Subject: Leaf loader for truck boxes

We supply landscaping contractors and town crews, and they keep asking for a truck-mounted leaf loader vacuum: an engine-driven machine that sucks leaves up through a hose, shreds them and blows them into a closed truck box. We expect to sell 1,200 a year.

It bolts to a trailer or tailgate shelf with M10 or 3/8 inch bolts. Keep it under 650 mm wide without the hose and its support, under 1,450 mm high and under 140 kg. The discharge must pass over the engine and clear a box side 1,000 mm above the mounting face. It lives outdoors all year.

Please use what we already stock. The engine is a 570 cc V-twin, 13.4 kW at 3,600 rpm, with a 25.4 mm keyed shaft and four 3/8-16 holes on a 165.1 mm circle (SAE J609). The suction hose is 254 mm bore, 3 m long and wire-reinforced. Some customers add a 178 mm discharge hose.

Air in the suction hose should move at 20 m/s or more, or damp leaves settle. One person works the nozzle all day and must not carry the hose. Whatever carries it must take 15 kg at its end and follow him 50 degrees to either side of the inlet.

The engine must not run with the hose off, and the inlet must then close by itself. Wearing parts must be changeable on the truck with hand tools, with the engine left in place. The rotor is to be balanced to ISO 21940 G6.3.

We are sheet-metal fabricators. We have no money for press tools or moulds, and no balancing machine. Works cost, engine included, should stay under 1,700 euros.

The designer's answer:

**What the brief asks of the machine**

The engine gives 13,400 W / 377 rad/s = 36 N m. The hose's bore is 0.0507 m², so 20 m/s means at least 1.0 m³/s through hose, fan and chute. The hose support must take 15 kg, or 147 N. I design for 200 N, because an operator also tugs. The rest is abrasion, rain, and a hand near a turning rotor.

**Driving the fan**

The choice is between a belt and the bare crankshaft. A 2:1 belt would need an 812 mm impeller for the same tip speed, which is wider than the 650 mm allowed. A 1:1 belt fits, but adds a shaft, two bearings, pulleys and a guard to a tight cost. So the impeller sits on the crankshaft and the housing bolts to the engine's face, which keeps the two in line.

At 406 mm the tips run at π × 0.406 × 60 = 76.5 m/s. A 350 mm impeller would lose a quarter of the pressure. By the fan laws a 450 mm one would want 1.67 times the power.

**An impeller that also cuts**

Four paddles of 6 mm wear plate (450 HB) stand on a 340 mm disc, each with a notched, ground edge. In the hollow they leave at the inlet, a toothed shredder blade meets most leaves first. The paddles have tabs that locate them in slots in the disc, so the welding jig stays simple. They are preheated before welding.

The hub is turned from weldable S355, and bored true to the disc's rim after welding. Balancing goes to an outside firm, which can drill the disc's free outer band.

Hub and shredder together are 74 mm long on a 73 mm shaft, so the centre bolt clamps them and not the shaft's end. The fixed pieces nearest the impeller are the housing bolts' heads, 6.4 mm behind the disc.

**A housing that wears and is opened on the truck**

A single 6 mm welded wrap would weigh about as much as a 3 mm wrap with a 3 mm liner, but when it wore through the housing would be scrap. I take the liner, in S355, held by twelve carriage bolts. It comes in three lengths so that it passes the 420 mm front opening. The tongue at the outlet takes the stream edge-on. Welded in, it could not be changed on the truck, so it is a 6 mm wear plate that two carriage bolts hold on a welded 3 mm cutoff. It stands 8 mm below the cutoff and wears first.

The back wall is 6 mm S355, because blower and boom hang on it. Front wall and wrap are 3 mm. Nine nuts release the front plate. Then the centre bolt, spacer and shredder come off, and a puller in two M8 holes draws the impeller. Two nuts inside the housing then free the tongue, which drops and comes out through the front opening. It has to come out before the first length of liner.

**Over the engine and into the box**

A tapered stack 302 mm high lifts the elbow. Without it the chute's underside would be near 810 mm, below the box side. The elbow turns 86 degrees on a 305 mm radius. A 500 mm radius would bring the machine to 1,500 mm, over the limit.

A round elbow needs pressed bends or many mitred seams. A square one needs two flat cheeks and two rolled walls, all laser cut, and suits a shop without press tools. It is 2 mm sheet, since each extra millimetre adds about 3.5 kg high up. The flanges are open 140 mm square and the elbow is 160 mm inside, so the step faces away from the stream. A folded square-to-round piece leads to a 176 mm spout, which the 178 mm hose slips over.

**Carrying the hose**

A wheel under the hose would stick on kerbs and grass. A swivelling boom keeps the ground free. It is 35 × 3 mm S355 tube, with its eye 947 mm from the swivel. The moment is 200 N × 0.947 m = 189 N m, and on a section modulus of 2,225 mm³ that makes 85 MPa.

A cup on the housing takes the weight and a ring higher up takes the tipping. They bear about 300 mm apart, so each sees about 640 N sideways. The boom stays in by its weight and lifts out for the road. If it is left in, an 8 mm pin with a spring clip goes through the cup and the boom's foot, where the boom hardly bends, and holds it straight out from the inlet. With 200 N sideways at the eye the pin sees 189 N m / 0.035 m = 5.4 kN, which makes 107 MPa in shear. At work it stands in a sleeve in the ring's arm. The sleeve is 44.5 mm long, so the clip sits just under it and the pin can't shake out. The pin is free to turn there, and its clip reaches 34 mm, so it stands 55 mm from the boom's axis. At 45 mm the clip could strike the boom. A chain hooked in the eye holds a band round the hose, and the chosen link sets the height.

**When the hose comes off**

A flap hangs on a bolt above the collar. It lies on the hose at work and falls over the opening when the hose is pulled off. The hinge bracket's back stands 40 mm above the bolt and stops the lifted flap about 14 degrees short of its dead centre. A back only 4 mm above the bolt would let it rest some 18 degrees past that point and stay open. A lever's tail is trapped under the hose's quick clamp and holds a switch plunger in. Without the hose the plunger's spring lifts the tail and the ignition is grounded. It should do so even with the clamp latched on the bare collar, because the clamp is over 11 mm wider than the collar.

**Making and buying**

At 1,200 a year, laser cutting, folding, rolling and MIG welding in jigs need no dedicated press tools. The feet are sawn box section. Weldments are powder coated, small moving pieces are zinc plated, and the cup is drained.

Engine, hose, clamps, chain, snap hook, travel pin and its clip, switch, grips and fasteners are bought. The engine must be ordered with a third boss, on the tail pipe, for the muffler guard: in 2 mm sheet on three screws the guard should not shake with the engine.

**Order of assembly**

1. Weld and coat the weldments.
2. Set the engine on the base with its bolts loose, and fit its guards. Slots in the deck let it move 3 mm each way.
3. Bolt the liner and then the tongue into the housing, and the housing to engine and stay. Then tighten the engine down.
4. Fit key, impeller, shredder, spacer, lock washer and centre bolt.
5. Fit the front plate with its switch, then lever and flap, then elbow and boom. Put the travel pin in the ring's arm, and the clip through the pin.
6. Bolt the handle to the nozzle, and clamp the nozzle in the hose. Clamp the hose to the collar, trapping the lever, and hang it on the chain.

**Check against the brief**

- Width: met, about 550 mm of 650 across outlet flange and throttle.
- Height: met, 1,306 mm of 1,450 at the spout.
- Mass: not yet shown. I estimate 126 kg of 140 with an empty tank, and up to 12 litres of petrol add about 9 kg. The first machine must be weighed full.
- Box side: met, beyond the engine the chute's underside is above 1,110 mm, for a side of 1,000 mm.
- Mounting: met, 11 mm holes. The housing overhangs the feet, so the machine must never run unbolted.
- Engine and hoses: met. The housing bolts to the 165.1 mm circle, the hub is bored 25.4 mm, and the 176 mm spout enters the 178 mm hose. Collar and nozzle are plain 252 mm tubes without a bead, so only the clamps hold the hose.
- Air speed: to be tested. I estimate 1.2 m³/s, or 24 m/s.
- Hose support, 15 kg: to be tested. The boom has ample reserve, at 85 MPa of 355. The hose band has the least, at an estimated 290 MPa of 355 with 200 N, and the wrap under the cup also needs a proof load.
- Sweep: met, 65 degrees each way for the 50 asked. On the road the pin locks the boom, since someone will drive off without lifting it out. It has to be put in by hand, and a boom left without it still swings. That stays open: at the least, a warning plate at the ring must tell the driver to pin the boom or lift it out.
- Engine stops without the hose: met with the lead whole, missed if it breaks, because the switch stops the engine by closing a circuit. It must instead hold closed a circuit without which the engine stops; the ignition cut-out for this has to be settled with the engine's maker and adds cost. With the clamp latched on the bare collar it is to be tested, since the lever then has little travel to spare. The impeller has no brake and coasts down, and meanwhile a hand can lift the fallen flap: missed. The flap needs a catch that engages by itself and that only a tool frees. Its shape has to be worked out, and the run-down has to be timed against it.
- Inlet closes by itself: met, also when the flap has been lifted right up, because the hinge bracket stops it short of its dead centre. It has to be held up while the hose goes on.
- Wearing parts on the truck: met for impeller, shredder, liner and tongue. Nine nuts make it slower than I would like, and the tongue's own two can be reached only once the impeller is out.
- Balance: to be tested, by the outside firm.
- Outdoors: coated, to be tested in service. The housing has no drain yet, and needs a hole through liner and wrap at its lowest point. The boom's end is open, and rain leaves through its foot plug and the cup.
- Cost: not costed. Parts and hours must be priced against the 1,700 euros before release. Direct drive, the square elbow, sheet weldments and stocked parts serve it.
- Vibration: the frame's lowest natural frequencies probably lie below the 60 Hz running speed and depend on the vehicle. The first machine must be checked for this.

Four of these changes are not in the model that follows: the ignition circuit that stops the engine when the lead breaks, the flap's catch, the boom's warning plate and the housing's drain. The first three protect people, and hold up its release.

design.py (build123d, millimetres) builds the pieces and their assembly, and ends with product, the parts list, where each made piece names the folder of its shop programs. Part 1 of 2:

FILE: design.py
"""Truck-mounted leaf loader: a petrol engine turns a shredding impeller in a welded scroll."""

from math import acos, atan, cos, degrees, radians, sin, tan

from build123d import *


SKIN, WALL, PLATE, BLADE = 2, 3, 5, 6  # sheet thicknesses
CLEAR = {4: 4.5, 6: 6.6, 8: 9, 10: 11}  # clearance holes
HEX = {6: (10, 4), 8: (13, 5.3), 10: (16, 6.4)}  # ISO 4017: across flats, head
NUT = {6: (5.2, 7), 8: (6.8, 9.2), 10: (8.4, 11.4)}  # ISO 7040: hexagon, overall
WASHER = {6: (6.4, 12, 1.6), 8: (8.4, 16, 1.6), 10: (10.5, 20, 2)}  # ISO 7089

# Base
FOOT_W, FOOT_H, FOOT_L, FOOT_WALL, FOOT_R = 75, 100, 340, 3, 6
FOOT_X, FOOT_Y = 192.5, 365
FOOT_HOLES = (-140, 140)  # M10 or 3/8 inch bolts into the vehicle
DECK_W, DECK_L, DECK_Y, DECK_BEND = 436, 280, 385, 6  # the right-hand loop and foot mirror the left
LOOP_H, LIP, LIP_ANGLE, LIP_CORNER = 114, 32, 30, 25
WINDOW, WINDOW_AT = (195, 66, 14), (5, 62)
LOOP_HOLES = [(-118, 40), (-118, 92)]
APRON_LOW, APRON_HIGH, APRON_SLOPE = 40, 105, 35
MOUNT = (290, 170, 10)
MOUNT_BOLTS, MOUNT_Y = (244, 110), 345
MOUNT_SLOT = 6  # the engine slides in the deck until the housing lies flat on the stay
STAY_W, STAY_BOLTS = 300, (-122, 122)  # carries the housing; its bolts lie outside the impeller's disc
DECK_TOP, STAY_Z = FOOT_H + PLATE, FOOT_H + APRON_LOW / 2

# Engine, from the middle of its mounting face
AXIS_Z = 255
CRANK_H = AXIS_Z - DECK_TOP - MOUNT[2]
ENGINE_FOOT = 18
FACE_BOLTS, FACE_BOLT_D, FACE_BOLT_L = 165.1, 9.525, 25.4  # SAE J609 6 1/2 inch bolt circle, tapped 3/8-16
SHAFT_D, SHAFT_L, SHOULDER_D, SHOULDER_L = 25.4, 73, 35, 13  # SAE J609 1 inch keyed shaft
KEY, KEY_L, KEY_PLAY, KEYWAY_TO = 6.35, 70, 0.45, 15.7  # 1/4 inch square key
CENTRE_BOLT_D, CENTRE_BOLT_L = 9.525, 57  # 3/8-24 UNF x 2 1/4 inch; 22 mm of it stand in the shaft
BANK_ANGLE, BANK_Y, HEAD_R = 45, 140, 235
TANK_Z, TANK_Y, CLEANER_Y, SHROUD_Y, SHROUD_L = 255, 174, 308, 260, 85
PANEL_AT, THROTTLE_AT = (-185, 285, 195), (-22, -25, 10)
GUARD_T, GUARD_GAP = 1.5, 12  # air between a guard and the hot metal
MUFFLER_GUARD, MUFFLER_AT = (310, 117), (-14, 22, 182)
MUFFLER_GUARD_T, MUFFLER_SCREWS = 2, [(-82, 51), (82, 51), (110, -20)]  # the thick sheet and the screw on the tail pipe keep it from shaking with the engine
GUARD_LEFT, ROOF_L, ROOF_FALL = -98, 88, 8  # its roof shields the tank from muffler and tail pipe, and sheds leaves
PIPE_D, PIPE_L = 28, 165  # the tail pipe ends clear of the engine's right side
MANIFOLD_GUARD, MANIFOLD_AT, MANIFOLD_LEAN = (52, 140), (-178, 36, 165), 28
MANIFOLD_SCREWS = [(6, -60), (6, 60)]

# Housing, about the shaft
DEPTH, SCROLL_R, THROAT_R, SCROLL_FLAT, LAND = 160, 225, 265, 5, 3
INSIDE = DEPTH - 2 * WALL
BACK_T = 6  # the back wall carries blower and boom
ENGINE_Y = DEPTH - WALL + BACK_T
SCROLL_TOP = SCROLL_R + LAND
OUTLET_X = SCROLL_FLAT + THROAT_R - DEPTH / 2
CUTOFF_X, CUTOFF_H = OUTLET_X - DEPTH / 2, 34
TONGUE_H, TONGUE_BOLTS = 42, [(-40, -22), (40, -22)]  # the tongue covers the cutoff's edge and wears in its place
OPENING_R, STUD_R, LUG_R = 210, 205, 13  # the paddles pass between the lugs
STUD_L, STUD_HEAD, STUD_HOLE = 20, (14, 2), 8.3  # M8 weld studs, their heads inside
OUTLET_STUDS = [(95, 210), (255, 210)]
STUDS = [(STUD_R * cos(radians(a)), STUD_R * sin(radians(a))) for a in range(90, 361, 45)] + OUTLET_STUDS
LINER_T, LINER_W, LINER_START, LINER_END = 3, 148, 95, 165  # steel, in three lengths that pass the opening
LINER_JOINTS, LINER_GAP, LAP_FROM, LAP = (183, 292), 0.4, 162, (30, 168)  # degrees round the scroll; the first length curls in and laps over the second
LINER_ROWS, LINER_TOP_X, LINER_ANGLES, THROAT_ANGLES, LINER_SIDE_Z = (40, 120), 75, (157, 235), (285, 299), 145  # bolts
LINER_SLOT, CARRIAGE_HEAD = (CLEAR[8], 13), (20, 4.6)  # for the square necks of M8 carriage bolts, up to 8.58 across (ISO 8677, 8678)
STACK_H, STACK_TOP = 302, 146
FLANGE, FLANGE_PITCH = 240, 105
FLANGE_Z = AXIS_Z + SCROLL_TOP + STACK_H

# Impeller, from the crankshaft's shoulder
HUB_D, HUB_L, SPIGOT_D, SPIGOT_L = 60, 68, 50, 14
DISC_D, IMPELLER_R, PADDLES, PADDLE_START = 340, 203, 4, 22.5
PADDLE_W, PADDLE_ROOT, PADDLE_KNEE, PADDLE_RAKE = 120, 46, 108, 55
PADDLE_TABS, PADDLE_TAB, SLOT_PLAY = (75, 135), (24, 5), 0.2  # they stand in slots of the disc, and are plug welded from behind
PULLER_R, PULLER_D, PULLER_DRILL, PULLER_DEPTHS = 21.5, 8, 6.8, (16, 22)  # two M8 holes for a puller; the shredder keeps them clean
POINTS, POINT_PITCH, GULLET_R = 2, 34, 11
SHREDDER, SHREDDER_TEETH, SHREDDER_PITCH = (200, 56), 3, 20
BEVEL, EDGE_LAND = 30, 1
SPACER_D, SPACER_L, SPACER_BORE, LOCK_WASHER_T = 40, 32, 10, 2.4  # a long spacer lets the bolt stretch, and a part-threaded spare clamps too

# Elbow; its square-to-round piece is folded in halves
DUCT, ELBOW_R, ELBOW_ANGLE, ELBOW_RISE, ELBOW_RUN = 160, 305, 86, 90, 120
TAB_L, TAB_W, TAB_PLAY, ROOT_GAP = 58, 100, 0.4, 0.16
TRANSITION_L, FACETS, CORNER_R = 185, 16, 7.5
SPOUT_D, SPOUT_L = 176, 115  # outside; a 7 inch (177.8) discharge hose slips over it
ELBOW = [ELBOW_RISE, (ELBOW_ANGLE, ELBOW_R), ELBOW_RUN]

# Inlet, flap and interlock
HOSE_D, HOSE_WALL, RIB_H, RIB_W, RIB_PITCH = 254, 0.8, 5.2, 5, 20  # 10 inch leaf hose, ribbed to its cut ends; 3 m when stretched and 2.2 m as it lies
COLLAR_D, SQUEEZE = HOSE_D - 2, 0.2  # collar and nozzle slip into it with 2 mm of play; the clamps draw it down and squeeze its wall by a quarter
HOSE_R, DRAWN_R = HOSE_D / 2 + HOSE_WALL, COLLAR_D / 2 - SQUEEZE + HOSE_WALL  # its wall, free and clamped
CLAMP_R = DRAWN_R + RIB_H  # the quick clamp and the lever's tail lie on the ribs
MOUTH_Y, COLLAR_RIBS, CLAMP_Y, CLAMP_W = -214, 5, -164, 30
HINGE_Y, HINGE_H, HINGE_HOLE, PIVOT_D = -116, 175, 8.4, 12.7
BRACKET_W, BRACKET_BACK, BRACKET_FRONT, BRACKET_TOP, BRACKET_FOOT = 86, 36, 34, 40, 54.4  # its back stops the lifted flap short of its dead centre
FLAP_D, FLAP_ANGLE, FLAP_BEND, ARM_W, ARM_ANGLE, ARM_RISE, ARM_DEPTH = 260, 53.6, 6, 78, 23, 15.5, 31
FLAP_FLAT, FLAP_HOLES, ARM_FRONT, ARM_BACK = 124, [(-100, 5), (100, 5)], 90, 14
LEVER_W, LEVER_TAIL, LEVER_RISE, KNUCKLE_W, KNUCKLE_R = 20, 63, 10, 70, (PIVOT_D + SKIN) / 2
HINGE_SPACER = (12, 1.8, BRACKET_W - 2 * WALL)  # the bolt clamps it; flap and lever turn on it
SWITCH, SWITCH_DROP, SWITCH_SCREWS, PLUNGER_L = (32, 16, 20), 27, (-10, 10), 16
BRACKET_NOTCH = (-8, -40)
NUT_GAP = (28, 17)  # a gap in the bracket's back, for the top plate nut and its socket
GROMMET_AT, GROMMET_D = (18, -25), 10
CLIP_T, CLIP_REACH, LEAD_D = 0.8, 17, 2.5  # clip and grommet grip the two cores
LATCH_ANGLE, LATCH_PIN = 138, (36, 0, 10)
HOSE_TO_BAND = [(38, -387, 198), (164, -505, 140), (275, -641, 145)]
HOSE_TO_NOZZLE = [(114, -1048, 157), (-83, -1141, 135), (-290, -1069, 152), (-428, -928, 223), (-566, -798, 253)]

# Boom, chain and band
BOOM_D, BOOM_WALL, BOOM_Y, BOOM_SWING = 35, 3, 45, 19
BOOM = [353, (86, 160), 810]
NOSE_L, NOSE_D = 22, 14  # a nylon plug leads the boom into its cup and bears it
BOOM_VENT, VENT_D = 65, 6
SLEEVE_D, SLEEVE_WALL, CUP_L, RING_L, RING_Z = 42, 2.5, 65, 50, 750
PIN, PIN_HEAD, PIN_HOLE, PIN_Z, PIN_PARK = (8, 52), (16, 12), 8.4, 52, 55  # locks the boom in its cup for the road; at work it stands in the ring's arm
PIN_SLEEVE = (14, 2.8, 44.5)  # welded into the arm
PIN_CLIP_WIRE, PIN_CLIP_HOLE, PIN_CLIP_Z = 2, 2.4, 45.8  # the clip goes through the pin, just under the sleeve
DRAIN_D, DRAIN_Z = 6, 2.5  # a notch in the cup's foot, left unwelded, lets rain out
RING_ARM_Z, RING_ARM_ROOT = 753, (14, 146)
EYE_WIRE, EYE_LEG, EYE_BACK = 5, 37, 10
HOOK_WIRE, HOOK_L = 3.8, 75
LINK_WIRE, LINK_W, LINK_PITCH, LINKS, STRAND_GAP, CHAIN_LEAN = 3.5, 11.5, 26.5, 23, 18, 3
BAND_T, BAND_W, BAND_GAP, BAND_HEADING, EAR_L, EAR_HOLE = 2, 60, 12, -16, 32, 11

# Nozzle and handle
NOZZLE_AT, NOZZLE_HEADING, NOZZLE_SLANT = (-738, -635, 1.1), -42, 32
NOZZLE_T, NOZZLE_L, NOZZLE_RIBS, SCREW_CLAMP_W = 2, 190, 3, 14
DOUBLER_ANGLE, DOUBLER_Z, DOUBLER_L = 50, -30, 140  # welded inside, it spreads the handle's load
WIDE_WASHER = (24, 2)  # ISO 7093 M8
HANDLE_D, HANDLE_WALL, HANDLE_R, HANDLE_START, HANDLE_BOLTS = 31.75, 1.5, 64, -20, (0, 80)
HANDLE = [132, (50, HANDLE_R), 135, (-24, HANDLE_R), 400, (-62, HANDLE_R, -25), 168]
SIDE_ARM = [115, (55, HANDLE_R), 52, (90, HANDLE_R, -9), 105]
SIDE_ARM_AT, SIDE_ARM_TURN, COPE, COPE_D = 222, 30, 8, 32
BUSH, BUSH_HOLE = (14, 2.5, HANDLE_D), 14.3  # welded in, so that the bolts don't crush the tube
GRIP_L, GRIP_T, GRIP_STRETCH, PLUG_HEAD = 241, 3.5, 0.4, 3


def route(moves, at=Location()):
    """A centre line along X, and the place at its end. A number is a straight; (angle, radius, turn) turns the stock, then bends it toward Y."""
    edges = []
    for move in moves:
        if isinstance(move, tuple):
            angle, radius, turn = (*move, 0)[:3]
            at, pivot = at * Rot(X=turn), Pos(Y=radius if angle > 0 else -radius)
            half, step = (pivot * Rot(Z=a) * pivot.inverse() for a in (angle / 2, angle))
            edges.append(Edge.make_three_point_arc(at.position, (at * half).position, (at * step).position))
        else:
            step = Pos(X=move)
            edges.append(Edge.make_line(at.position, (at * step).position))
        at = at * step
    return Wire(edges), at


def strip(moves, thickness, width, at=Location()):
    """Sheet that is folded or rolled along a centre line."""
    with BuildPart(mode=Mode.PRIVATE) as part:
        with BuildSketch(Plane(at * Location(Plane.YZ))):
            Rectangle(thickness, width)
        sweep(path=route(moves, at)[0])
    return part.part


def tube(path, d, wall=0):
    """Tube, or rod if it has no wall, along a centre line."""
    with BuildPart(mode=Mode.PRIVATE) as part:
        with BuildSketch(Plane(path @ 0, z_dir=path % 0)):
            Circle(d / 2)
            if wall:
                Circle(d / 2 - wall, mode=Mode.SUBTRACT)
        sweep(path=path)
    return part.part


def make_sleeve(d, wall, length):
    with BuildPart() as part:
        with BuildSketch():
            Circle(d / 2)
            Circle(d / 2 - wall, mode=Mode.SUBTRACT)
        extrude(amount=length)
    return part.part


def frame(origin, x, z):
    return Location(Plane(origin, x_dir=x, z_dir=z))


def fan(y):
    """On the shaft at depth y: Y up, Z toward the inlet."""
    return Pos(0, y, AXIS_Z) * Rot(X=90)


UP = (Align.CENTER, Align.CENTER, Align.MIN)
DOWN = (Align.CENTER, Align.CENTER, Align.MAX)
FLIP = Rot(X=180)
CUT = Mode.SUBTRACT


# Base
def make_foot():
    with BuildPart() as part:
        with BuildSketch(Plane.XZ):
            RectangleRounded(FOOT_W, FOOT_H, FOOT_R)
            offset(amount=-FOOT_WALL, mode=CUT)
        extrude(amount=FOOT_L / 2, both=True)
        with Locations([(0, y, 0) for y in FOOT_HOLES]):
            Cylinder(CLEAR[10] / 2, FOOT_H, align=DOWN, mode=CUT)
    return part.part


def make_deck():
    r = DECK_BEND + PLATE / 2
    side = [DECK_W / 2 - DECK_BEND - PLATE, (90, r), LOOP_H - DECK_BEND - PLATE, (LIP_ANGLE, r), LIP]
    with BuildPart() as part:
        add(strip(side, PLATE, DECK_L, Pos(Z=PLATE / 2) * Rot(X=90)))
        fillet([e for e in part.edges() if abs(e.length - PLATE) < 0.01 and e.center().Z > LOOP_H + LIP / 2], LIP_CORNER)
        with BuildSketch(Plane.YZ):
            with Locations(WINDOW_AT):
                RectangleRounded(*WINDOW)
            with Locations(LOOP_HOLES):
                Circle(CLEAR[8] / 2)
        extrude(amount=DECK_W, mode=CUT)
        mirror(about=Plane.YZ)
        with BuildSketch():
            with Locations((0, MOUNT_Y - DECK_Y)), GridLocations(*MOUNT_BOLTS, 2, 2):
                SlotCenterToCenter(MOUNT_SLOT, CLEAR[10], rotation=90)
        extrude(amount=PLATE, mode=CUT)
    return part.part


def make_apron():
    x = DECK_W / 2
    with BuildPart() as part:
        with BuildSketch():
            Polygon((0, 0), (x, 0), (x, APRON_HIGH), (x - PLATE, APRON_HIGH), (x - APRON_SLOPE, APRON_LOW), (0, APRON_LOW), align=None)
            mirror(about=Plane.YZ)
        extrude(amount=PLATE)
    return part.part


def make_stay():
    r = DECK_BEND + PLATE / 2
    reach = DECK_Y - DECK_L / 2 - PLATE - ENGINE_Y
    with BuildPart() as part:
        add(strip([(STAY_W - PLATE) / 2 - r, (-90, r), reach - PLATE - DECK_BEND], PLATE, APRON_LOW, Pos(Z=-PLATE / 2) * Rot(X=90)))
        mirror(about=Plane.YZ)
        with Locations([(x, 0) for x in STAY_BOLTS]):
            Hole(CLEAR[10] / 2, PLATE)
    return part.part


def make_engine_mount():
    with BuildPart() as part:
        with BuildSketch():
            RectangleRounded(*MOUNT[:2], 15)
            RectangleRounded(MOUNT[0] - 100, MOUNT[1] - 70, 20, mode=CUT)
            with GridLocations(*MOUNT_BOLTS, 2, 2):
                Circle(CLEAR[10] / 2, mode=CUT)
        extrude(amount=MOUNT[2])
    return part.part


BANKS = [Pos(Y=BANK_Y) * Rot(Y=a) for a in (-BANK_ANGLE, BANK_ANGLE)]
MUFFLER = Pos(MUFFLER_AT) * Rot(X=90)
MANIFOLD = Pos(MANIFOLD_AT) * Rot(X=90) * Rot(Z=-MANIFOLD_LEAN)
FACE_HOLES = list(PolarLocations(FACE_BOLTS / 2, 4, 45))
GUARDS = [(MUFFLER, MUFFLER_SCREWS, MUFFLER_GUARD_T), (MANIFOLD, MANIFOLD_SCREWS, GUARD_T)]
GUARD_SEATS = [place * Pos(p) for place, holes, _ in GUARDS for p in holes]
KEY_SEAT = Pos(KEYWAY_TO - 0.2 - KEY / 2, 0, HUB_L + BLADE - KEY_PLAY)
KILL_TERMINALS = [(-128, 70, z) for z in (20, 32)]


def make_engine():
    with BuildPart() as part:
        with BuildSketch(Plane.XZ):
            Circle(100)
        extrude(amount=-30)
        with BuildSketch(Plane.XZ.offset(-25)):
            RectangleRounded(230, 200, 70)
        extrude(amount=25 - SHROUD_Y)
        with Locations((0, MOUNT_Y - ENGINE_Y, -CRANK_H)):  # sump and feet
            Box(200, 150, 80, align=UP)
            Box(280, 150, ENGINE_FOOT, align=UP)
            with GridLocations(*MOUNT_BOLTS, 2, 2):
                Cylinder(CLEAR[10] / 2, ENGINE_FOOT, align=UP, mode=CUT)
        with BuildSketch(*[Plane(bank) for bank in BANKS]):  # cylinders and heads
            RectangleRounded(104, 124, 20)
        extrude(amount=HEAD_R)
        with BuildSketch(*[Plane(bank).offset(r) for bank in BANKS for r in range(130, 215, 16)]):
            RectangleRounded(128, 140, 24)
        extrude(amount=5)
        with Locations((0, 185, 0)):  # intake, which carries the tank
            Box(120, 130, TANK_Z, align=UP)
        with Locations(MUFFLER * Pos(0, -20, -GUARD_GAP)):  # muffler, tail pipe and guard brackets
            Box(170, 76, 64, align=DOWN)
            with Locations(Pos(85, 0, -20) * Rot(Y=90)):
                add(make_sleeve(PIPE_D, GUARD_T, PIPE_L))
            with Locations(MUFFLER_SCREWS):
                Box(18, 52, 7, align=DOWN)
        with Locations(MANIFOLD * Pos(6, 0, -GUARD_GAP)):
            Box(30, MANIFOLD_GUARD[1], 28, align=DOWN)
        with Locations(GUARD_SEATS):
            Cylinder(7, GUARD_GAP, align=DOWN)
            Hole(3, 15)
        with Locations([Pos(p) * Rot(Y=90) for p in KILL_TERMINALS]):  # ignition and ground terminals
            Cylinder(3, 20, align=UP)
        with Locations(Plane.XZ):
            Hole(SHOULDER_D / 2 + 0.03, 60)
            with Locations(FACE_HOLES):
                Hole(FACE_BOLT_D / 2, 25)
    return part.part


def make_crankshaft():
    with BuildPart() as part:
        Cylinder(SHOULDER_D / 2, SHOULDER_L + 59.9, align=DOWN)
        Cylinder(SHAFT_D / 2 - 0.02, SHAFT_L, align=UP)
        with Locations(KEY_SEAT):
            Box(KEY, KEY, KEY_L, align=DOWN, mode=CUT)
        with Locations((0, 0, SHAFT_L)):
            Hole(CENTRE_BOLT_D / 2, 50)
    return part.part


def make_fuel_tank():
    with BuildPart() as part:
        with BuildSketch():
            RectangleRounded(400, 285, 25)
        extrude(amount=130)
        fillet(part.edges().group_by(Axis.Z)[-1], 22)
        fillet(part.edges().group_by(Axis.Z)[0], 12)
        with BuildSketch(Plane.XY.offset(92)):  # seam
            with Locations((0, 18)):
                RectangleRounded(414, 263, 12)
        extrude(amount=8)
        with Locations((0, 150, 0)):  # room for the air cleaner
            Box(230, 190, 130, align=UP, mode=CUT)
        with BuildSketch(Plane.XY.offset(130)):  # filler cap
            with Locations((70, -10)):
                Circle(34)
                with PolarLocations(34, 10):
                    Circle(4, mode=CUT)
        extrude(amount=24)
        with Locations(Plane.YZ.offset(-200)):
            with Locations((58, 42)):  # level window
                Hole(17, 10)
            with Locations((-112, 22), (112, 22)):
                Cylinder(7, 10)
    return part.part


def make_air_cleaner():
    with BuildPart() as part:
        with BuildSketch():
            RectangleRounded(226, 150, 20)
        extrude(amount=152)
        chamfer(part.edges().group_by(Axis.Z)[-1], 10)
        with BuildSketch(Plane.XY.offset(128)):  # rim of the lid
            RectangleRounded(229, 156, 22)
        extrude(amount=6)
        with BuildSketch(Plane.XY.offset(152)):
            RectangleRounded(120, 120, 15)
        extrude(amount=12, taper=30)
        with BuildSketch(Plane.XY.offset(152)):  # lid knobs
            with GridLocations(166, 0, 2, 1):
                SlotOverall(44, 16, rotation=90)
        extrude(amount=14)
    return part.part


def make_fan_shroud():
    with BuildPart() as part:
        with BuildSketch(Plane.XZ):
            Polygon((-124, -40), (124, -40), (185, 135), (185, 205), (-185, 205), (-185, 135), align=None)
            Circle(130)
        extrude(amount=-SHROUD_L)
        fillet(part.faces().sort_by(Axis.Y)[-1].edges(), 15)
    return part.part


def make_starter():
    with BuildPart() as part:
        with BuildSketch(Plane.XZ):
            Circle(100)
        extrude(amount=-40, taper=15)
        with BuildSketch(Plane.XZ.offset(-40)):
            with PolarLocations(62, 18):
                SlotOverall(36, 8)
        extrude(amount=6, mode=CUT)
        with Locations((0, 20, 105)):  # pull grip
            Cylinder(8, 30)
            with Locations((0, 0, 20)):
                Cylinder(10, 85, rotation=(0, 90, 0))
    return part.part


def make_rocker_cover():
    with BuildPart() as part:
        with BuildSketch():
            RectangleRounded(100, 124, 20)
        extrude(amount=32, taper=10)
        fillet(part.edges().group_by(Axis.Z)[-1], 8)
        with Locations((0, 0, 32)):
            with GridLocations(0, 18, 1, 3):
                Box(60, 6, 6)
            with GridLocations(0, 80, 1, 2):
                Cylinder(8, 12)
    return part.part


def make_control_panel():
    with BuildPart() as part:
        with BuildSketch(Plane.YZ):
            Polygon((-55, -35), (30, -35), (62, -10), (35, 32), (-55, 32), align=None)
            fillet(vertices(), 10)
        extrude(amount=-32)
        with BuildSketch(Plane.YZ.offset(-32)):
            with Locations((-8, 10)):
                SlotOverall(70, 26)
        extrude(amount=10, mode=CUT)
    return part.part


def make_throttle():
    with BuildPart() as part:
        Cylinder(4, 16, align=UP)
        with Locations((0, 0, 20)):
            Sphere(10)
    return part.part

def make_muffler_guard():
    (w, h), t = MUFFLER_GUARD, MUFFLER_GUARD_T
    r = 1.5 * t
    with BuildPart() as part:
        add(strip([w - r, (-90, r), 25], t, h, frame((GUARD_LEFT + w, 0, t / 2), (-1, 0, 0), (0, 1, 0))))
        add(strip([h / 2 + t, (90 + ROOF_FALL, r), ROOF_L], t, w - 2 * r, frame((GUARD_LEFT + w / 2 + r, 0, t / 2), (0, 1, 0), (-1, 0, 0))))
        with Locations(MUFFLER_SCREWS):
            Hole(CLEAR[6] / 2, t)
    return part.part


def make_manifold_guard():
    w, h = MANIFOLD_GUARD
    r = 1.5 * GUARD_T
    with BuildPart() as part:
        add(strip([w - r, (-90, r), 25], GUARD_T, h, frame((w / 2, 0, GUARD_T / 2), (-1, 0, 0), (0, 1, 0))))
        with BuildSketch():
            with Locations((3, 0)), GridLocations(14, 13, 3, 8):
                Circle(4.5)
            with Locations(MANIFOLD_SCREWS):
                Circle(CLEAR[6] / 2)
        extrude(amount=GUARD_T, mode=CUT)
    return part.part


# Housing
def scroll(inset, start, top):
    """The scroll's line, so far inside the wrap's outside: its moves and where it starts."""
    return [start, (180, SCROLL_R - inset), SCROLL_FLAT, (90, THROAT_R - inset), top - THROAT_R + SCROLL_R], Pos(start, SCROLL_R - inset) * Rot(Z=180)


def side_wall():
    with BuildSketch(mode=Mode.PRIVATE) as sketch:
        line, end = route(*scroll(-LAND, OUTLET_X + DEPTH / 2 + LAND, SCROLL_TOP))
        make_face(line.edges())
    return sketch.sketch


STAY_HOLES = [Pos(x, STAY_Z - AXIS_Z) for x in STAY_BOLTS]
THROAT = Pos(SCROLL_FLAT, THROAT_R - SCROLL_R)  # the centre of the wider arc
LINER_SEATS = [Pos(Z=DEPTH / 2 - y) * seat * Rot(Y=90) for y in LINER_ROWS for seat in (
    Pos(LINER_TOP_X, SCROLL_R) * Rot(Z=90), *[Rot(Z=a) * Pos(X=SCROLL_R) for a in LINER_ANGLES],
    *[THROAT * Rot(Z=a) * Pos(X=THROAT_R) for a in THROAT_ANGLES], Pos(SCROLL_FLAT + THROAT_R, LINER_SIDE_Z))]

def make_back_wall():
    with BuildPart() as part:
        with BuildSketch():
            add(side_wall())
            Circle(SHOULDER_D / 2 + 1.5, mode=CUT)
            with Locations(FACE_HOLES + STAY_HOLES):
                Circle(CLEAR[10] / 2, mode=CUT)
        extrude(amount=BACK_T)
    return part.part


def make_front_wall():
    with BuildPart() as part:
        with BuildSketch():
            add(side_wall())
            with BuildSketch(mode=CUT):
                Circle(OPENING_R)
                with Locations(STUDS):
                    Circle(LUG_R, mode=CUT)
            with Locations(STUDS):
                Circle(STUD_HOLE / 2, mode=CUT)
        extrude(amount=WALL)
    return part.part


def make_wrap():
    moves, start = scroll(WALL / 2, CUTOFF_X, SCROLL_TOP)
    with BuildPart() as part:
        add(strip(moves, WALL, INSIDE, start))
        with Locations(LINER_SEATS):
            Hole(CLEAR[8] / 2, 10)
    return part.part


def make_liner(length):
    """Length 0, 1 or 2, in the order that the leaves pass them; the first is rolled a little tight, to clear the wrap where its lap begins."""
    r, wide = (radius - WALL - LINER_T / 2 for radius in (SCROLL_R, THROAT_R))
    first, second = LINER_JOINTS
    moves, start = [
        ([LINER_START, (LAP_FROM - 90, r - 0.1), LINER_T, LAP], Pos(LINER_START, r) * Rot(Z=180)),
        ([(270 - first, r), SCROLL_FLAT, (second - LINER_GAP - 270, wide)], Rot(Z=first) * Pos(X=r) * Rot(Z=90)),
        ([(360 - second, wide), LINER_END - THROAT.position.Y], THROAT * Rot(Z=second) * Pos(X=wide) * Rot(Z=90))][length]
    with BuildPart() as part:
        add(strip(moves, LINER_T, LINER_W, start))
        with Locations(LINER_SEATS):
            Box(*LINER_SLOT, 20, mode=CUT)
    return part.part


def make_cutoff():
    with BuildPart() as part:
        with BuildSketch():
            Rectangle(INSIDE, CUTOFF_H, align=(Align.CENTER, Align.MAX))
            with Locations(TONGUE_BOLTS):
                Circle(CLEAR[8] / 2, mode=CUT)
        extrude(amount=WALL)
    return part.part


def make_tongue():
    with BuildPart() as part:
        with BuildSketch():
            Rectangle(LINER_W, TONGUE_H, align=(Align.CENTER, Align.MAX))
            with Locations(TONGUE_BOLTS):  # for the bolts' square necks
                Rectangle(CLEAR[8], CLEAR[8], mode=CUT)
        extrude(amount=BLADE)
    return part.part


def make_stack_half():
    with BuildPart() as part:
        for inset, mode in ((0, Mode.ADD), (WALL, CUT)):
            with BuildPart(mode=mode) as block:
                with BuildSketch():
                    Rectangle(DEPTH - 2 * inset, DEPTH - 2 * inset)
                extrude(amount=STACK_H, taper=degrees(atan((DEPTH - STACK_TOP) / 2 / STACK_H)))
                fillet(block.edges().group_by(Axis.Z)[1], 2 * WALL - inset)
        split(bisect_by=Plane.XZ)
    return part.part


FLANGE_BOLTS = [(i * FLANGE_PITCH, j * FLANGE_PITCH) for i in (-1, 0, 1) for j in (-1, 0, 1) if i or j]


def make_flange():
    with BuildPart() as part:
        with BuildSketch():
            RectangleRounded(FLANGE, FLANGE, 5)
            RectangleRounded(STACK_TOP - 2 * WALL, STACK_TOP - 2 * WALL, WALL, mode=CUT)
            with Locations(FLANGE_BOLTS):
                Circle(CLEAR[8] / 2, mode=CUT)
        extrude(amount=PLATE)
    return part.part


def make_cup():
    with BuildPart() as part:
        add(make_sleeve(SLEEVE_D, SLEEVE_WALL, CUP_L))
        with Locations(Pos(Z=DRAIN_Z) * Rot(Y=90)):
            Cylinder(DRAIN_D / 2, SLEEVE_D, align=UP, mode=CUT)
        with Locations(Pos(Z=PIN_Z) * Rot(Y=90)):
            Cylinder(PIN_HOLE / 2, 2 * SLEEVE_D, mode=CUT)
    return part.part


def make_ring_arm():
    reach = CUTOFF_X + (DEPTH - STACK_TOP) / 2 * (RING_ARM_Z - AXIS_Z - SCROLL_TOP) / STACK_H
    side = SLEEVE_D / 2 - 3
    with BuildPart() as part:
        with BuildSketch():
            Polygon((5, -side), *[(reach, y - BOOM_Y) for y in RING_ARM_ROOT], (5, side), align=None)
            Circle(SLEEVE_D / 2, mode=CUT)
            with Locations((PIN_PARK, 0)):
                Circle((PIN_SLEEVE[0] + 0.3) / 2, mode=CUT)
        extrude(amount=PLATE)
    return part.part


# Impeller: welded, bored true to the disc's rim, and balanced to ISO 21940 G6.3
def bevel(length):
    """What grinding takes off an edge that runs along X, with the metal on its left."""
    with BuildPart(mode=Mode.PRIVATE) as part:
        with BuildSketch(Plane.YZ):
            Polygon((0, EDGE_LAND), ((BLADE - EDGE_LAND) / tan(radians(BEVEL)), BLADE), (0, BLADE), align=None)
        extrude(amount=length)
    return part.part


PULLER_HOLES = [(0, y, HUB_L) for y in (-PULLER_R, PULLER_R)]


def make_hub():
    with BuildPart() as part:
        with BuildSketch(Plane.XZ):
            Polygon((SHAFT_D / 2, 0), (SPIGOT_D / 2, 0), (SPIGOT_D / 2, SPIGOT_L), (HUB_D / 2, SPIGOT_L), (HUB_D / 2, HUB_L), (SHAFT_D / 2, HUB_L), align=None)
            chamfer(vertices().group_by(Axis.Y)[0] + vertices().group_by(Axis.Y)[-1], 1)
        revolve(axis=Axis.Z)
        Box(KEYWAY_TO, KEY, HUB_L, align=(Align.MIN, Align.CENTER, Align.MIN), mode=CUT)
        with Locations(PULLER_HOLES):
            Hole(PULLER_D / 2, PULLER_DEPTHS[0])
            Hole(PULLER_DRILL / 2, PULLER_DEPTHS[1])
    return part.part


def make_disc():
    with BuildPart() as part:
        with BuildSketch():
            Circle(DISC_D / 2)
            Circle((SPIGOT_D + SLOT_PLAY) / 2, mode=CUT)
            for r in PADDLE_TABS:
                with PolarLocations(r, PADDLES, PADDLE_START):
                    Rectangle(PADDLE_TAB[0] + SLOT_PLAY, BLADE + SLOT_PLAY, mode=CUT)
        extrude(amount=BLADE)
    return part.part


RAKE_L = (PADDLE_W - PADDLE_ROOT) / sin(radians(PADDLE_RAKE))
PADDLE_EDGES = [(Pos(PADDLE_KNEE, PADDLE_ROOT) * Rot(Z=PADDLE_RAKE + 180) * Pos(X=-RAKE_L - 20), RAKE_L + 20 - GULLET_R / 2)]
SHREDDER_EDGES = [(Rot(Z=a) * Pos(SHREDDER[0] / 2 + 5, SHREDDER[1] / 2) * Rot(Z=180), SHREDDER_TEETH * SHREDDER_PITCH + 5) for a in (0, 180)]


def make_paddle(ground=True):
    knee = Pos(PADDLE_KNEE, PADDLE_ROOT) * Rot(Z=PADDLE_RAKE)
    with BuildPart() as part:
        with BuildSketch():
            Polygon((HUB_D / 2, 0), (IMPELLER_R, 0), (IMPELLER_R, PADDLE_W), tuple((knee * Pos(X=RAKE_L)).position)[:2], (PADDLE_KNEE, PADDLE_ROOT), (HUB_D / 2, PADDLE_ROOT), align=None)
            with Locations([knee * Pos(X=i * POINT_PITCH) for i in range(POINTS + 1)]):
                Circle(GULLET_R, mode=CUT)
            with Locations([(r, 0) for r in PADDLE_TABS]):
                Rectangle(*PADDLE_TAB, align=(Align.CENTER, Align.MAX))
        extrude(amount=BLADE)
        for place, length in PADDLE_EDGES if ground else []:
            add(place * bevel(length), mode=CUT)
    return part.part


def make_shredder(ground=True):
    with BuildPart() as part:
        with BuildSketch():
            Rectangle(*SHREDDER)
            with Locations([place * Pos(X=length - i * SHREDDER_PITCH) for place, length in SHREDDER_EDGES for i in range(SHREDDER_TEETH)]):
                SlotOverall(24, 10, rotation=90, mode=CUT)
            Circle(SHAFT_D / 2 + 0.15, mode=CUT)
            Rectangle(KEYWAY_TO + 0.2, KEY + 0.25, align=(Align.MIN, Align.CENTER), mode=CUT)
        extrude(amount=BLADE)
        for place, length in SHREDDER_EDGES if ground else []:
            add(place * bevel(length), mode=CUT)
    return part.part


def make_spacer():
    with BuildPart() as part:
        Cylinder(SPACER_D / 2, SPACER_L, align=UP)
        chamfer(part.edges().filter_by(GeomType.CIRCLE), 1)
        Hole(SPACER_BORE / 2)
    return part.part


def make_key():
    with BuildPart() as part:
        Box(KEY, KEY, KEY_L, align=DOWN)
    return part.part


# Elbow: its centre line starts along X and turns toward Y
ELBOW_END = route(ELBOW)[1]


def elbow_line(out):
    return [ELBOW_RISE, (ELBOW_ANGLE, ELBOW_R + out), ELBOW_RUN], Pos(Y=-out)


def make_cheek():
    with BuildPart() as part:
        add(strip(ELBOW, DUCT + 2 * SKIN + 2 * LAND, SKIN))
        with BuildSketch(Plane(ELBOW_END)):
            Rectangle(2 * (TAB_L + TAB_PLAY), TAB_W + 2 * TAB_PLAY)
        extrude(amount=SKIN, both=True, mode=CUT)
    return part.part


def make_elbow_wall(side):
    moves, start = elbow_line(side * (DUCT + SKIN) / 2)
    return strip(moves, SKIN, DUCT, start)


def facet(angle):
    """The inside of one flat of the square-to-round piece: X along it from the square end, Z outward."""
    square = (DUCT / 2 + SKIN / 2 - CORNER_R) * (abs(cos(radians(angle))) + abs(sin(radians(angle)))) + CORNER_R
    round_ = (SPOUT_D - SKIN) / (1 + 1 / cos(radians(180 / FACETS))) - SKIN / 2  # the flats straddle the spout's wall
    return Plane(Rot(X=angle) * Pos(Z=square) * Rot(Y=degrees(atan((square - round_) / TRANSITION_L))))


def make_transition_half():
    """Its corners fan out in folds to meet the round spout; a tab keys it into the cheek."""
    with BuildPart() as part:
        for grow, mode in ((SKIN, Mode.ADD), (0, CUT)):
            with BuildPart(mode=mode) as block:
                with Locations((TRANSITION_L, 0, 0)):
                    Box(TRANSITION_L - ROOT_GAP, 2 * DUCT, 2 * DUCT, align=(Align.MAX, Align.CENTER, Align.CENTER))
                for i in range(FACETS):
                    split(bisect_by=facet(i * 360 / FACETS).offset(grow), keep=Keep.BOTTOM)
                fillet(block.edges().filter_by(lambda e: abs((e % 0).X) > 0.5), SKIN + grow)
        split(bisect_by=Plane.XY.offset(ROOT_GAP / 2))
        with BuildSketch(facet(0)):
            Rectangle(2 * TAB_L, TAB_W)
        extrude(amount=SKIN)
    return part.part


# Inlet: bracket, flap, lever and switch lie about the hinge bolt, Y up and Z toward the hose
def make_front_plate():
    with BuildPart() as part:
        with BuildSketch():
            add(side_wall())
            Circle(COLLAR_D / 2 - SKIN, mode=CUT)
            with Locations(STUDS):
                Circle(CLEAR[8] / 2, mode=CUT)
        extrude(amount=WALL)
    return part.part


def make_bracket():
    r, height = 1.5 * WALL, BRACKET_TOP + BRACKET_FOOT
    moves = [(BRACKET_W - WALL) / 2 - r, (90, r), BRACKET_BACK + BRACKET_FRONT - 2 * WALL]
    with BuildPart() as part:
        add(strip(moves, WALL, height, Pos(0, BRACKET_TOP - height / 2, WALL / 2 - BRACKET_BACK) * Rot(X=90)))
        mirror(about=Plane.YZ)
        with BuildSketch(Plane.XY.offset(-BRACKET_BACK)):
            with Locations((0, -HINGE_H)):
                Circle(COLLAR_D / 2)
            with Locations([(x, -SWITCH_DROP) for x in SWITCH_SCREWS]):
                Circle(CLEAR[4] / 2)
            with Locations((0, NUT_GAP[1])):
                Rectangle(NUT_GAP[0], BRACKET_TOP, align=(Align.CENTER, Align.MIN))
        extrude(amount=WALL, mode=CUT)
        with BuildSketch(Plane.ZY):
            Circle(HINGE_HOLE / 2)
            with Locations(BRACKET_NOTCH):  # room for the hose and its clamp
                Rectangle(2 * BRACKET_FRONT, BRACKET_FOOT, align=(Align.MIN, Align.MAX))
            Polygon((-20, BRACKET_TOP), (BRACKET_FRONT, -10), (BRACKET_FRONT, BRACKET_TOP), align=None)
        extrude(amount=BRACKET_W, both=True, mode=CUT)
        with Locations(GROMMET):
            Hole(GROMMET_D / 2, WALL)
    return part.part


GROMMET = Pos(-BRACKET_W / 2, GROMMET_AT[1], -GROMMET_AT[0]) * Rot(Y=-90)


def make_flap(drilled=True):
    reach, r = HINGE_Y - MOUTH_Y + WALL / 2, FLAP_BEND + WALL / 2
    web, bend = ARM_W - WALL - 2 * r, 90 - ARM_ANGLE
    knee = (ARM_RISE - reach * sin(radians(ARM_ANGLE))) / cos(radians(ARM_ANGLE)) - r * tan(radians(bend / 2))
    leg, arm = ARM_DEPTH - WALL - FLAP_BEND, Rot(X=ARM_ANGLE)
    with BuildPart() as part:
        with BuildSketch(Plane((0, -HINGE_H, reach))):
            Circle(FLAP_D / 2)
            split(bisect_by=Plane.ZX.offset(-FLAP_FLAT))
            with Locations(FLAP_HOLES):  # hanging holes
                Circle(2.5, mode=CUT)
        extrude(amount=WALL / 2, both=True)
        add(strip([HINGE_H + knee, (bend, r), 20], WALL, web, frame((0, -HINGE_H, reach), (0, 1, 0), (-1, 0, 0))))
        add(strip([leg, (90, r), web, (90, r), leg], WALL, ARM_FRONT + ARM_BACK, arm * Pos(web / 2 + r, ARM_RISE - r - leg, (ARM_FRONT - ARM_BACK) / 2) * Rot(Z=90)))
        with Locations(arm * Pos(0, ARM_RISE - r, 8)):  # room for the lever
            Box(ARM_W, 10, 30, align=(Align.CENTER, Align.MIN, Align.MAX), mode=CUT)
        if drilled:
            Cylinder(PIVOT_D / 2, 2 * ARM_W, rotation=(0, 90, 0), mode=CUT)
    return part.part


TAIL_DROP = HINGE_H - CLAMP_R - SKIN / 2


def make_lever():
    """The quick clamp holds its tail on the hose's ribs, and its leg then holds the plunger in."""
    r, pad = 1.5 * SKIN, CLAMP_W + 1
    slope = (LEVER_TAIL + KNUCKLE_R - r - pad) / cos(radians(LEVER_RISE))
    moves = [pad, (LEVER_RISE, r), slope, (90 - LEVER_RISE, r), TAIL_DROP - r - slope * sin(radians(LEVER_RISE)), (270, KNUCKLE_R)]
    with BuildPart() as part:
        add(strip(moves, SKIN, KNUCKLE_W, frame((0, -TAIL_DROP, LEVER_TAIL), (0, 0, -1), (1, 0, 0))))
        with BuildSketch():  # wide at the knuckle only
            Rectangle(KNUCKLE_W, 2 * KNUCKLE_R + 10)
            Rectangle(LEVER_W, 2 * HINGE_H)
        extrude(amount=LEVER_TAIL, both=True, mode=Mode.INTERSECT)
    return part.part


SWITCH_TERMINALS = [(-SWITCH[0] / 2 - 8, y, 14) for y in (-3, 3)]


def make_switch():
    with BuildPart() as part:
        Box(*SWITCH, align=UP)
        with Locations((0, 0, SWITCH[2])):
            Hole(3.05, PLUNGER_L - 2)
        with Locations(SWITCH_TERMINALS):
            Box(10, 0.8, 6.3, align=(Align.MIN, Align.CENTER, Align.CENTER))
        with Locations([(x, 0) for x in SWITCH_SCREWS]):
            Hole(2, 12)
    return part.part


def make_plunger():
    with BuildPart() as part:
        Cylinder(3, PLUNGER_L, align=DOWN)
        chamfer(part.edges().sort_by(Axis.Z)[-1], 1)
    return part.part


def make_grommet():
    with BuildPart() as part:
        with BuildSketch(Plane.XZ):
            r = GROMMET_D / 2
            Polygon((LEAD_D, 7), (5, 7), (7.5, 2), (7.5, 0), (r, 0), (r, -WALL), (6, -WALL), (5, -WALL - 2), (LEAD_D, -WALL - 2), align=None)
        revolve(axis=Axis.Z)
    return part.part


def make_lead_clip():
    with BuildPart() as part:
        add(strip([CLIP_REACH + 8, (290, LEAD_D + CLIP_T / 2)], CLIP_T, 14, frame((0, -8, CLIP_T / 2), (0, 1, 0), (1, 0, 0))))
        Hole(WASHER[8][0] / 2)
    return part.part


def make_quick_clamp():
    touch = radians(15.5)
    with BuildPart() as part:
        with BuildSketch():  # the band passes over the lever's tail
            for r, mode in ((CLAMP_R + 0.8, Mode.ADD), (CLAMP_R, CUT)):
                Circle(r, mode=mode)
                x, y = r * sin(touch), r * cos(touch)
                Polygon((x, y), (LEVER_W / 2, r + SKIN), (-LEVER_W / 2, r + SKIN), (-x, y), align=None, mode=mode)
        extrude(amount=CLAMP_W / 2, both=True)
        with Locations(LATCH * Pos(0, 0, 0.3)):
            Box(80, 22, 14, align=UP)
    return part.part


LATCH = Rot(Z=LATCH_ANGLE - 90) * Pos(Y=CLAMP_R) * Rot(X=-90)


def make_latch():
    with BuildPart() as part:
        with Locations((0, 0, 4)):
            Box(84, 28, 28, align=UP)
            Box(84, 22.2, 25, align=UP, mode=CUT)
        with BuildSketch(Plane.XY.offset(28)):
            with GridLocations(38, 0, 2, 1):
                RectangleRounded(28, 16, 4)
        extrude(amount=5, mode=CUT)
        with BuildSketch(Plane.XY.offset(24)):  # finger loop
            with Locations((-52, 0)):
                RectangleRounded(30, 48, 8)
                RectangleRounded(16, 34, 3, mode=CUT)
        extrude(amount=7)
    return part.part


def make_screw_clamp():
    with BuildPart() as part:
        add(make_sleeve(2 * DRAWN_R + 1.5, 0.8, SCREW_CLAMP_W))
        with Locations((0, DRAWN_R + 6, SCREW_CLAMP_W / 2)):
            Box(24, 12, SCREW_CLAMP_W)
            Cylinder(4, 40, rotation=(0, 90, 0))
    return part.part


# Boom, chain and band
def make_boom():
    """Its end is open and deburred; rain that gets in leaves through the foot plug and the cup's drain."""
    line, end = route(BOOM)
    with BuildPart() as part:
        add(tube(line, BOOM_D, BOOM_WALL))
        with Locations(end * Pos(X=BOOM_VENT - BOOM[-1])):  # hanging hole
            Hole(VENT_D / 2, BOOM_D)
        with Locations((PIN_Z - NOSE_L, 0, 0)):  # meets the cup's holes when the boom points straight out
            Cylinder(PIN_HOLE / 2, 2 * BOOM_D, mode=CUT)
    return part.part


EYE_R = (BOOM_D + EYE_WIRE) / 2
EYE = [(90, EYE_R), EYE_LEG, (180, EYE_R), EYE_LEG, (88, EYE_R)]  # its ends meet on top of the boom, in the weld


def make_eye():
    return tube(route(EYE)[0], EYE_WIRE)


def make_travel_pin():
    with BuildPart() as part:
        Cylinder(PIN_HEAD[0] / 2, PIN_HEAD[1], align=UP)
        Cylinder(PIN[0] / 2, PIN[1], align=DOWN)
        chamfer(part.edges().sort_by(Axis.Z)[0], 1)
        with Locations(Pos(Z=-PIN_CLIP_Z) * Rot(X=90)):
            Cylinder(PIN_CLIP_HOLE / 2, 2 * PIN[0], mode=CUT)
    return part.part

def make_pin_clip():
    """One leg goes through the pin along X, and the other springs round it."""
    return tube(route([37, (200, 5), 19.65, (-65, 3), (90, (PIN[0] + PIN_CLIP_WIRE) / 2 + 0.2), (-65, 3), 3], Pos(X=-10))[0], PIN_CLIP_WIRE)


def make_snap_hook():
    top, bottom = 11, 6.5
    span = HOOK_L - top - bottom
    lean, side = 90 - degrees(acos((top - bottom) / span)), (span**2 - (top - bottom) ** 2) ** 0.5
    return tube(route([(90 + lean, top), side, (180 - 2 * lean, bottom), side, (90 + lean, top)], frame((0, 0, 0), (0, 1, 0), (-1, 0, 0)))[0], HOOK_WIRE)


LINK_L = LINK_PITCH + LINK_WIRE - 0.3
STRAND_TOP = LINK_WIRE - 0.3 - LINK_W
CHAIN_L = LINK_L + (LINKS - 1) * LINK_PITCH - STRAND_TOP - LINK_WIRE / 2 - 3


def make_chain():
    with BuildPart(mode=Mode.PRIVATE) as link:
        with BuildSketch():
            SlotOverall(LINK_L + LINK_WIRE, LINK_W + LINK_WIRE)
            SlotOverall(LINK_L - LINK_WIRE, LINK_W - LINK_WIRE, mode=CUT)
        extrude(amount=0.43 * LINK_WIRE, both=True)
    with BuildPart() as part:
        add(Pos(Z=-LINK_W / 2) * Rot(X=90) * link.part)
        with Locations([Pos(side * STRAND_GAP / 2, 0, STRAND_TOP - LINK_L / 2 - i * LINK_PITCH) * Rot(Z=90 * (i % 2)) * Rot(Y=90) for side in (-1, 1) for i in range(LINKS)]):
            add(link.part)
    return part.part


BAND_R = HOSE_R + RIB_H - SQUEEZE / 2 + BAND_T / 2
BAND = [(180 - BAND_GAP, BAND_R), 4, (BAND_GAP - 90, 2 * BAND_T), EAR_L]
EAR = route(BAND, Pos(Y=-BAND_R))[1].position


def make_band():
    with BuildPart() as part:
        add(strip(BAND, BAND_T, BAND_W, Pos(Y=-BAND_R)))
        with BuildSketch(Plane.ZY):
            with Locations((0, EAR.Y)):
                Polygon((10, 0), (BAND_W / 2, 6 - EAR_L), (BAND_W / 2, 0), align=None)
                Polygon((-10, 0), (-BAND_W / 2, 0), (-BAND_W / 2, 6 - EAR_L), align=None)
            with Locations((0, EAR.Y - EAR_HOLE)):
                Circle(CLEAR[6] / 2)
        extrude(amount=BAND_W, both=True, mode=CUT)
        mirror(about=Plane.YZ)
    return part.part


# Nozzle and handle: Z along the nozzle from the middle of its mouth, the handle on the -X side
HANDLE_FOOT = frame((-(COLLAR_D + HANDLE_D) / 2 - WIDE_WASHER[1], 0, HANDLE_START), (0, 0, 1), (0, -1, 0))
HANDLE_HOLES = [Pos(-COLLAR_D / 2, 0, z) * Rot(Y=90) for z in HANDLE_BOLTS]
BRANCH = route(HANDLE[:4] + [SIDE_ARM_AT])[1] * Rot(X=SIDE_ARM_TURN) * frame((0, 0, 0), (0, 0, -1), (1, 0, 0))


def make_nozzle():
    with BuildPart() as part:
        with BuildPart(mode=Mode.PRIVATE) as form:
            with Locations((0, 0, NOZZLE_L)):
                Cylinder(COLLAR_D / 2, COLLAR_D + NOZZLE_L, align=DOWN)
            split(bisect_by=Plane(Rot(Y=-NOZZLE_SLANT)))
        thicken(form.faces().filter_by(GeomType.CYLINDER), -NOZZLE_T)
        with Locations(HANDLE_HOLES):
            Hole(CLEAR[8] / 2, 10)
    return part.part

def make_doubler():
    with BuildPart() as part:
        with BuildSketch(Plane.XZ.rotated((0, 0, 180 - DOUBLER_ANGLE / 2))):
            with Locations((COLLAR_D / 2 - NOZZLE_T, DOUBLER_Z)):
                Rectangle(WALL, DOUBLER_L, align=(Align.MAX, Align.MIN))
        revolve(axis=Axis.Z, revolution_arc=DOUBLER_ANGLE)
        with Locations(HANDLE_HOLES):
            Hole(CLEAR[8] / 2, 10)
    return part.part


def make_handle():
    with BuildPart() as part:
        add(tube(route(HANDLE)[0], HANDLE_D, HANDLE_WALL))
        with Locations([Pos(X=z - HANDLE_START) * Rot(X=90) for z in HANDLE_BOLTS]):
            Hole(BUSH_HOLE / 2, HANDLE_D)
    return part.part


def make_side_arm():
    with BuildPart() as part:
        add(tube(route([SIDE_ARM[0] - COPE] + SIDE_ARM[1:], Pos(X=COPE))[0], HANDLE_D, HANDLE_WALL))
        Hole(COPE_D / 2, HANDLE_D)
    return part.part


def make_grip(moves):
    line = route(moves)[0]
    return tube(line.trim(1 - GRIP_L / line.length, 1), HANDLE_D + 2 * GRIP_T, GRIP_T + GRIP_STRETCH)


def plug_shank(bore):
    with BuildPart(mode=Mode.PRIVATE) as part:
        add(FLIP * make_sleeve(bore - 3, 1.5, 24))
        with Locations([(0, 0, -z) for z in (8, 14, 20)]):
            add(make_sleeve(bore + 0.09, 2, 1.2))
    return part.part


def make_plug():
    with BuildPart() as part:
        Cylinder(HANDLE_D / 2, PLUG_HEAD, align=UP)
        fillet(part.edges().sort_by(Axis.Z)[-1], 2)
        add(plug_shank(HANDLE_D - 2 * HANDLE_WALL))
    return part.part


def make_boom_plug():
    with BuildPart() as part:
        Cone(BOOM_D / 2, NOSE_D / 2, NOSE_L, align=UP)
        Hole(DRAIN_D / 2)
        with Locations((0, 0, NOSE_L)):
            Box(BOOM_D, 2, 4, mode=CUT)
        add(plug_shank(BOOM_D - 2 * BOOM_WALL))
    return part.part


def make_wide_washer():
    """Between handle and nozzle, as its bolt draws it onto the nozzle's curve."""
    d, t = WIDE_WASHER
    with BuildPart() as part:
        add(Pos(-d, 0, COLLAR_D / 2) * Rot(Y=90) * make_sleeve(COLLAR_D + 2 * t, t, 2 * d))
        with BuildSketch():
            Circle(d / 2)
            Circle(WASHER[8][0] / 2, mode=CUT)
        extrude(amount=2 * t, both=True, mode=Mode.INTERSECT)
    return part.part


# Where things stand
ENGINE = Pos(0, ENGINE_Y, AXIS_Z)
ROTOR = fan(ENGINE_Y - SHOULDER_L)
OUTLET = Pos(OUTLET_X, DEPTH / 2, FLANGE_Z)
CUTOFF = Pos(CUTOFF_X, DEPTH / 2, AXIS_Z + SCROLL_TOP) * Location(Plane.YZ)
CHUTE = OUTLET * frame((0, 0, 2 * PLATE), (0, 0, 1), (-1, 0, 0))
HINGE = fan(HINGE_Y) * Pos(Y=HINGE_H)
SWITCH_SEAT = HINGE * Pos(0, -SWITCH_DROP, WALL - BRACKET_BACK)
CLIP = fan(-WALL) * Pos(STUDS[1])
BOOM_FOOT = Pos(0, BOOM_Y, AXIS_Z + SCROLL_R + NOSE_L) * Rot(Z=BOOM_SWING) * frame((0, 0, 0), (0, 0, 1), (1, 0, 0))
EYE_SEAT = BOOM_FOOT * route(BOOM)[1] * frame((-EYE_BACK, -EYE_R, 0), (0, 0, 1), (-1, 0, 0))
HOOK = Pos((EYE_SEAT * Pos(Y=EYE_LEG + 2 * EYE_R)).position) * Rot(Z=BAND_HEADING) * Rot(Y=CHAIN_LEAN) * Pos(Z=(EYE_WIRE + HOOK_WIRE) / 2)
CHAIN = HOOK * Pos(Z=(HOOK_WIRE + LINK_WIRE) / 2 + 0.2 - HOOK_L)
BAND_BOLT = CHAIN * Pos(Z=-CHAIN_L) * Rot(Y=-90)
BAND_SEAT = CHAIN * Pos(Z=EAR_HOLE - EAR.Y - CHAIN_L) * Rot(X=90)
NOZZLE = Pos(NOZZLE_AT) * Rot(Z=NOZZLE_HEADING) * Rot(Y=NOZZLE_SLANT)
HANDLE_SEAT = NOZZLE * HANDLE_FOOT


def make_hose():
    collar, band, nozzle = Plane(fan(MOUTH_Y)), Plane(BAND_SEAT), Plane(NOZZLE * Pos(Z=NOZZLE_L) * FLIP)
    gripped = [band.offset(i * RIB_PITCH) for i in (-1, 0, 1)]  # the band flattens these ribs' crests
    ribs = list(gripped)
    for a, via, b, place in ((band.offset(2 * RIB_PITCH), HOSE_TO_NOZZLE, nozzle, 3), (collar, HOSE_TO_BAND, band.offset(-2 * RIB_PITCH), 0)):
        run = Spline(a.origin, *via, b.origin, tangents=(a.z_dir, b.z_dir), tangent_scalars=(1, 1))
        count = round(run.length / RIB_PITCH)
        ribs[place:place] = [Plane(run @ (i / count), z_dir=run % (i / count)) for i in range(count + 1)]
    on_collar, on_nozzle = [collar.offset(i * RIB_PITCH) for i in range(-COLLAR_RIBS, 0)], [nozzle.offset((i + 1) * RIB_PITCH) for i in range(NOZZLE_RIBS)]
    walls = [*[(rib, DRAWN_R) for rib in on_collar], *[(rib, HOSE_R) for rib in ribs], *[(rib, DRAWN_R) for rib in on_nozzle]]
    outside = [(rib.offset(step * RIB_W / 2), r + RIB_H * (abs(step) < 1)) for rib, r in walls for step in ((-1, -0.8, 0.8, 1) if rib in gripped + on_collar else (-1, 0, 1))]
    bore = [outside[0], walls[COLLAR_RIBS - 1], *[(rib, HOSE_R) for rib in (*ribs[:-1:2], ribs[-1])], walls[-NOZZLE_RIBS], outside[-1]]
    sections = [*outside, *[(rib, r - HOSE_WALL) for rib, r in bore[::-1]], outside[0]]
    rings = [Wire.make_circle(r, Plane(at.origin, x_dir=at.z_dir.cross(Vector(0, 0, 1)), z_dir=at.z_dir)) for at, r in sections]
    return Solid(Shell([Shell.make_loft(pair, ruled=True).face() for pair in zip(rings, rings[1:])])).fix()


# Fasteners
def make_bolt(d, length, flats=None, head=None, flange=None):
    flats, head = HEX.get(d, (flats, head))
    with BuildPart() as part:
        with BuildSketch():
            RegularPolygon(flats / 2, 6, major_radius=False)
        extrude(amount=head)
        if flange:
            Cylinder(flange / 2, head / 5, align=UP)
        Cylinder(d / 2, length, align=DOWN)
    return part.part


def make_button_screw(d, length, head_d, head):
    with BuildPart() as part:
        Cylinder(head_d / 2, head, align=UP)
        fillet(part.edges().sort_by(Axis.Z)[-1], 0.8 * head)
        Cylinder(d / 2, length, align=DOWN)
        with BuildSketch(Plane.XY.offset(head)):
            RegularPolygon(0.3 * d, 6, major_radius=False)
        extrude(amount=-head / 2, mode=CUT)
    return part.part


def make_carriage_bolt(d, length):
    head_d, head = CARRIAGE_HEAD
    with BuildPart() as part:
        with BuildSketch(Plane.XZ):
            with BuildLine():
                Polyline((0, head), (0, 0), (head_d / 2, 0), (head_d / 2, 1))
                TangentArc((0, head), (head_d / 2, 1), tangent=(1, 0))
            make_face()
        revolve(axis=Axis.Z)
        Box(d, d, LINER_T, align=DOWN)
        Cylinder(d / 2, length, align=DOWN)
    return part.part


def make_nut(d):
    with BuildPart() as part:
        with BuildSketch():
            RegularPolygon(HEX[d][0] / 2, 6, major_radius=False)
        extrude(amount=NUT[d][0])
        Cylinder(0.45 * HEX[d][0], NUT[d][1], align=UP)
        Hole(d / 2)
    return part.part


def make_washer(bore, outside, thickness):
    return make_sleeve(outside, (outside - bore) / 2, thickness)


def make_stud():
    with BuildPart() as part:
        Cylinder(STUD_HEAD[0] / 2, STUD_HEAD[1], align=DOWN)
        Cylinder(4, STUD_L, align=UP)
    return part.part


if __name__ == "__main__":
    foot, flange, cheek, stack_half, transition_half = make_foot(), make_flange(), make_cheek(), make_stack_half(), make_transition_half()
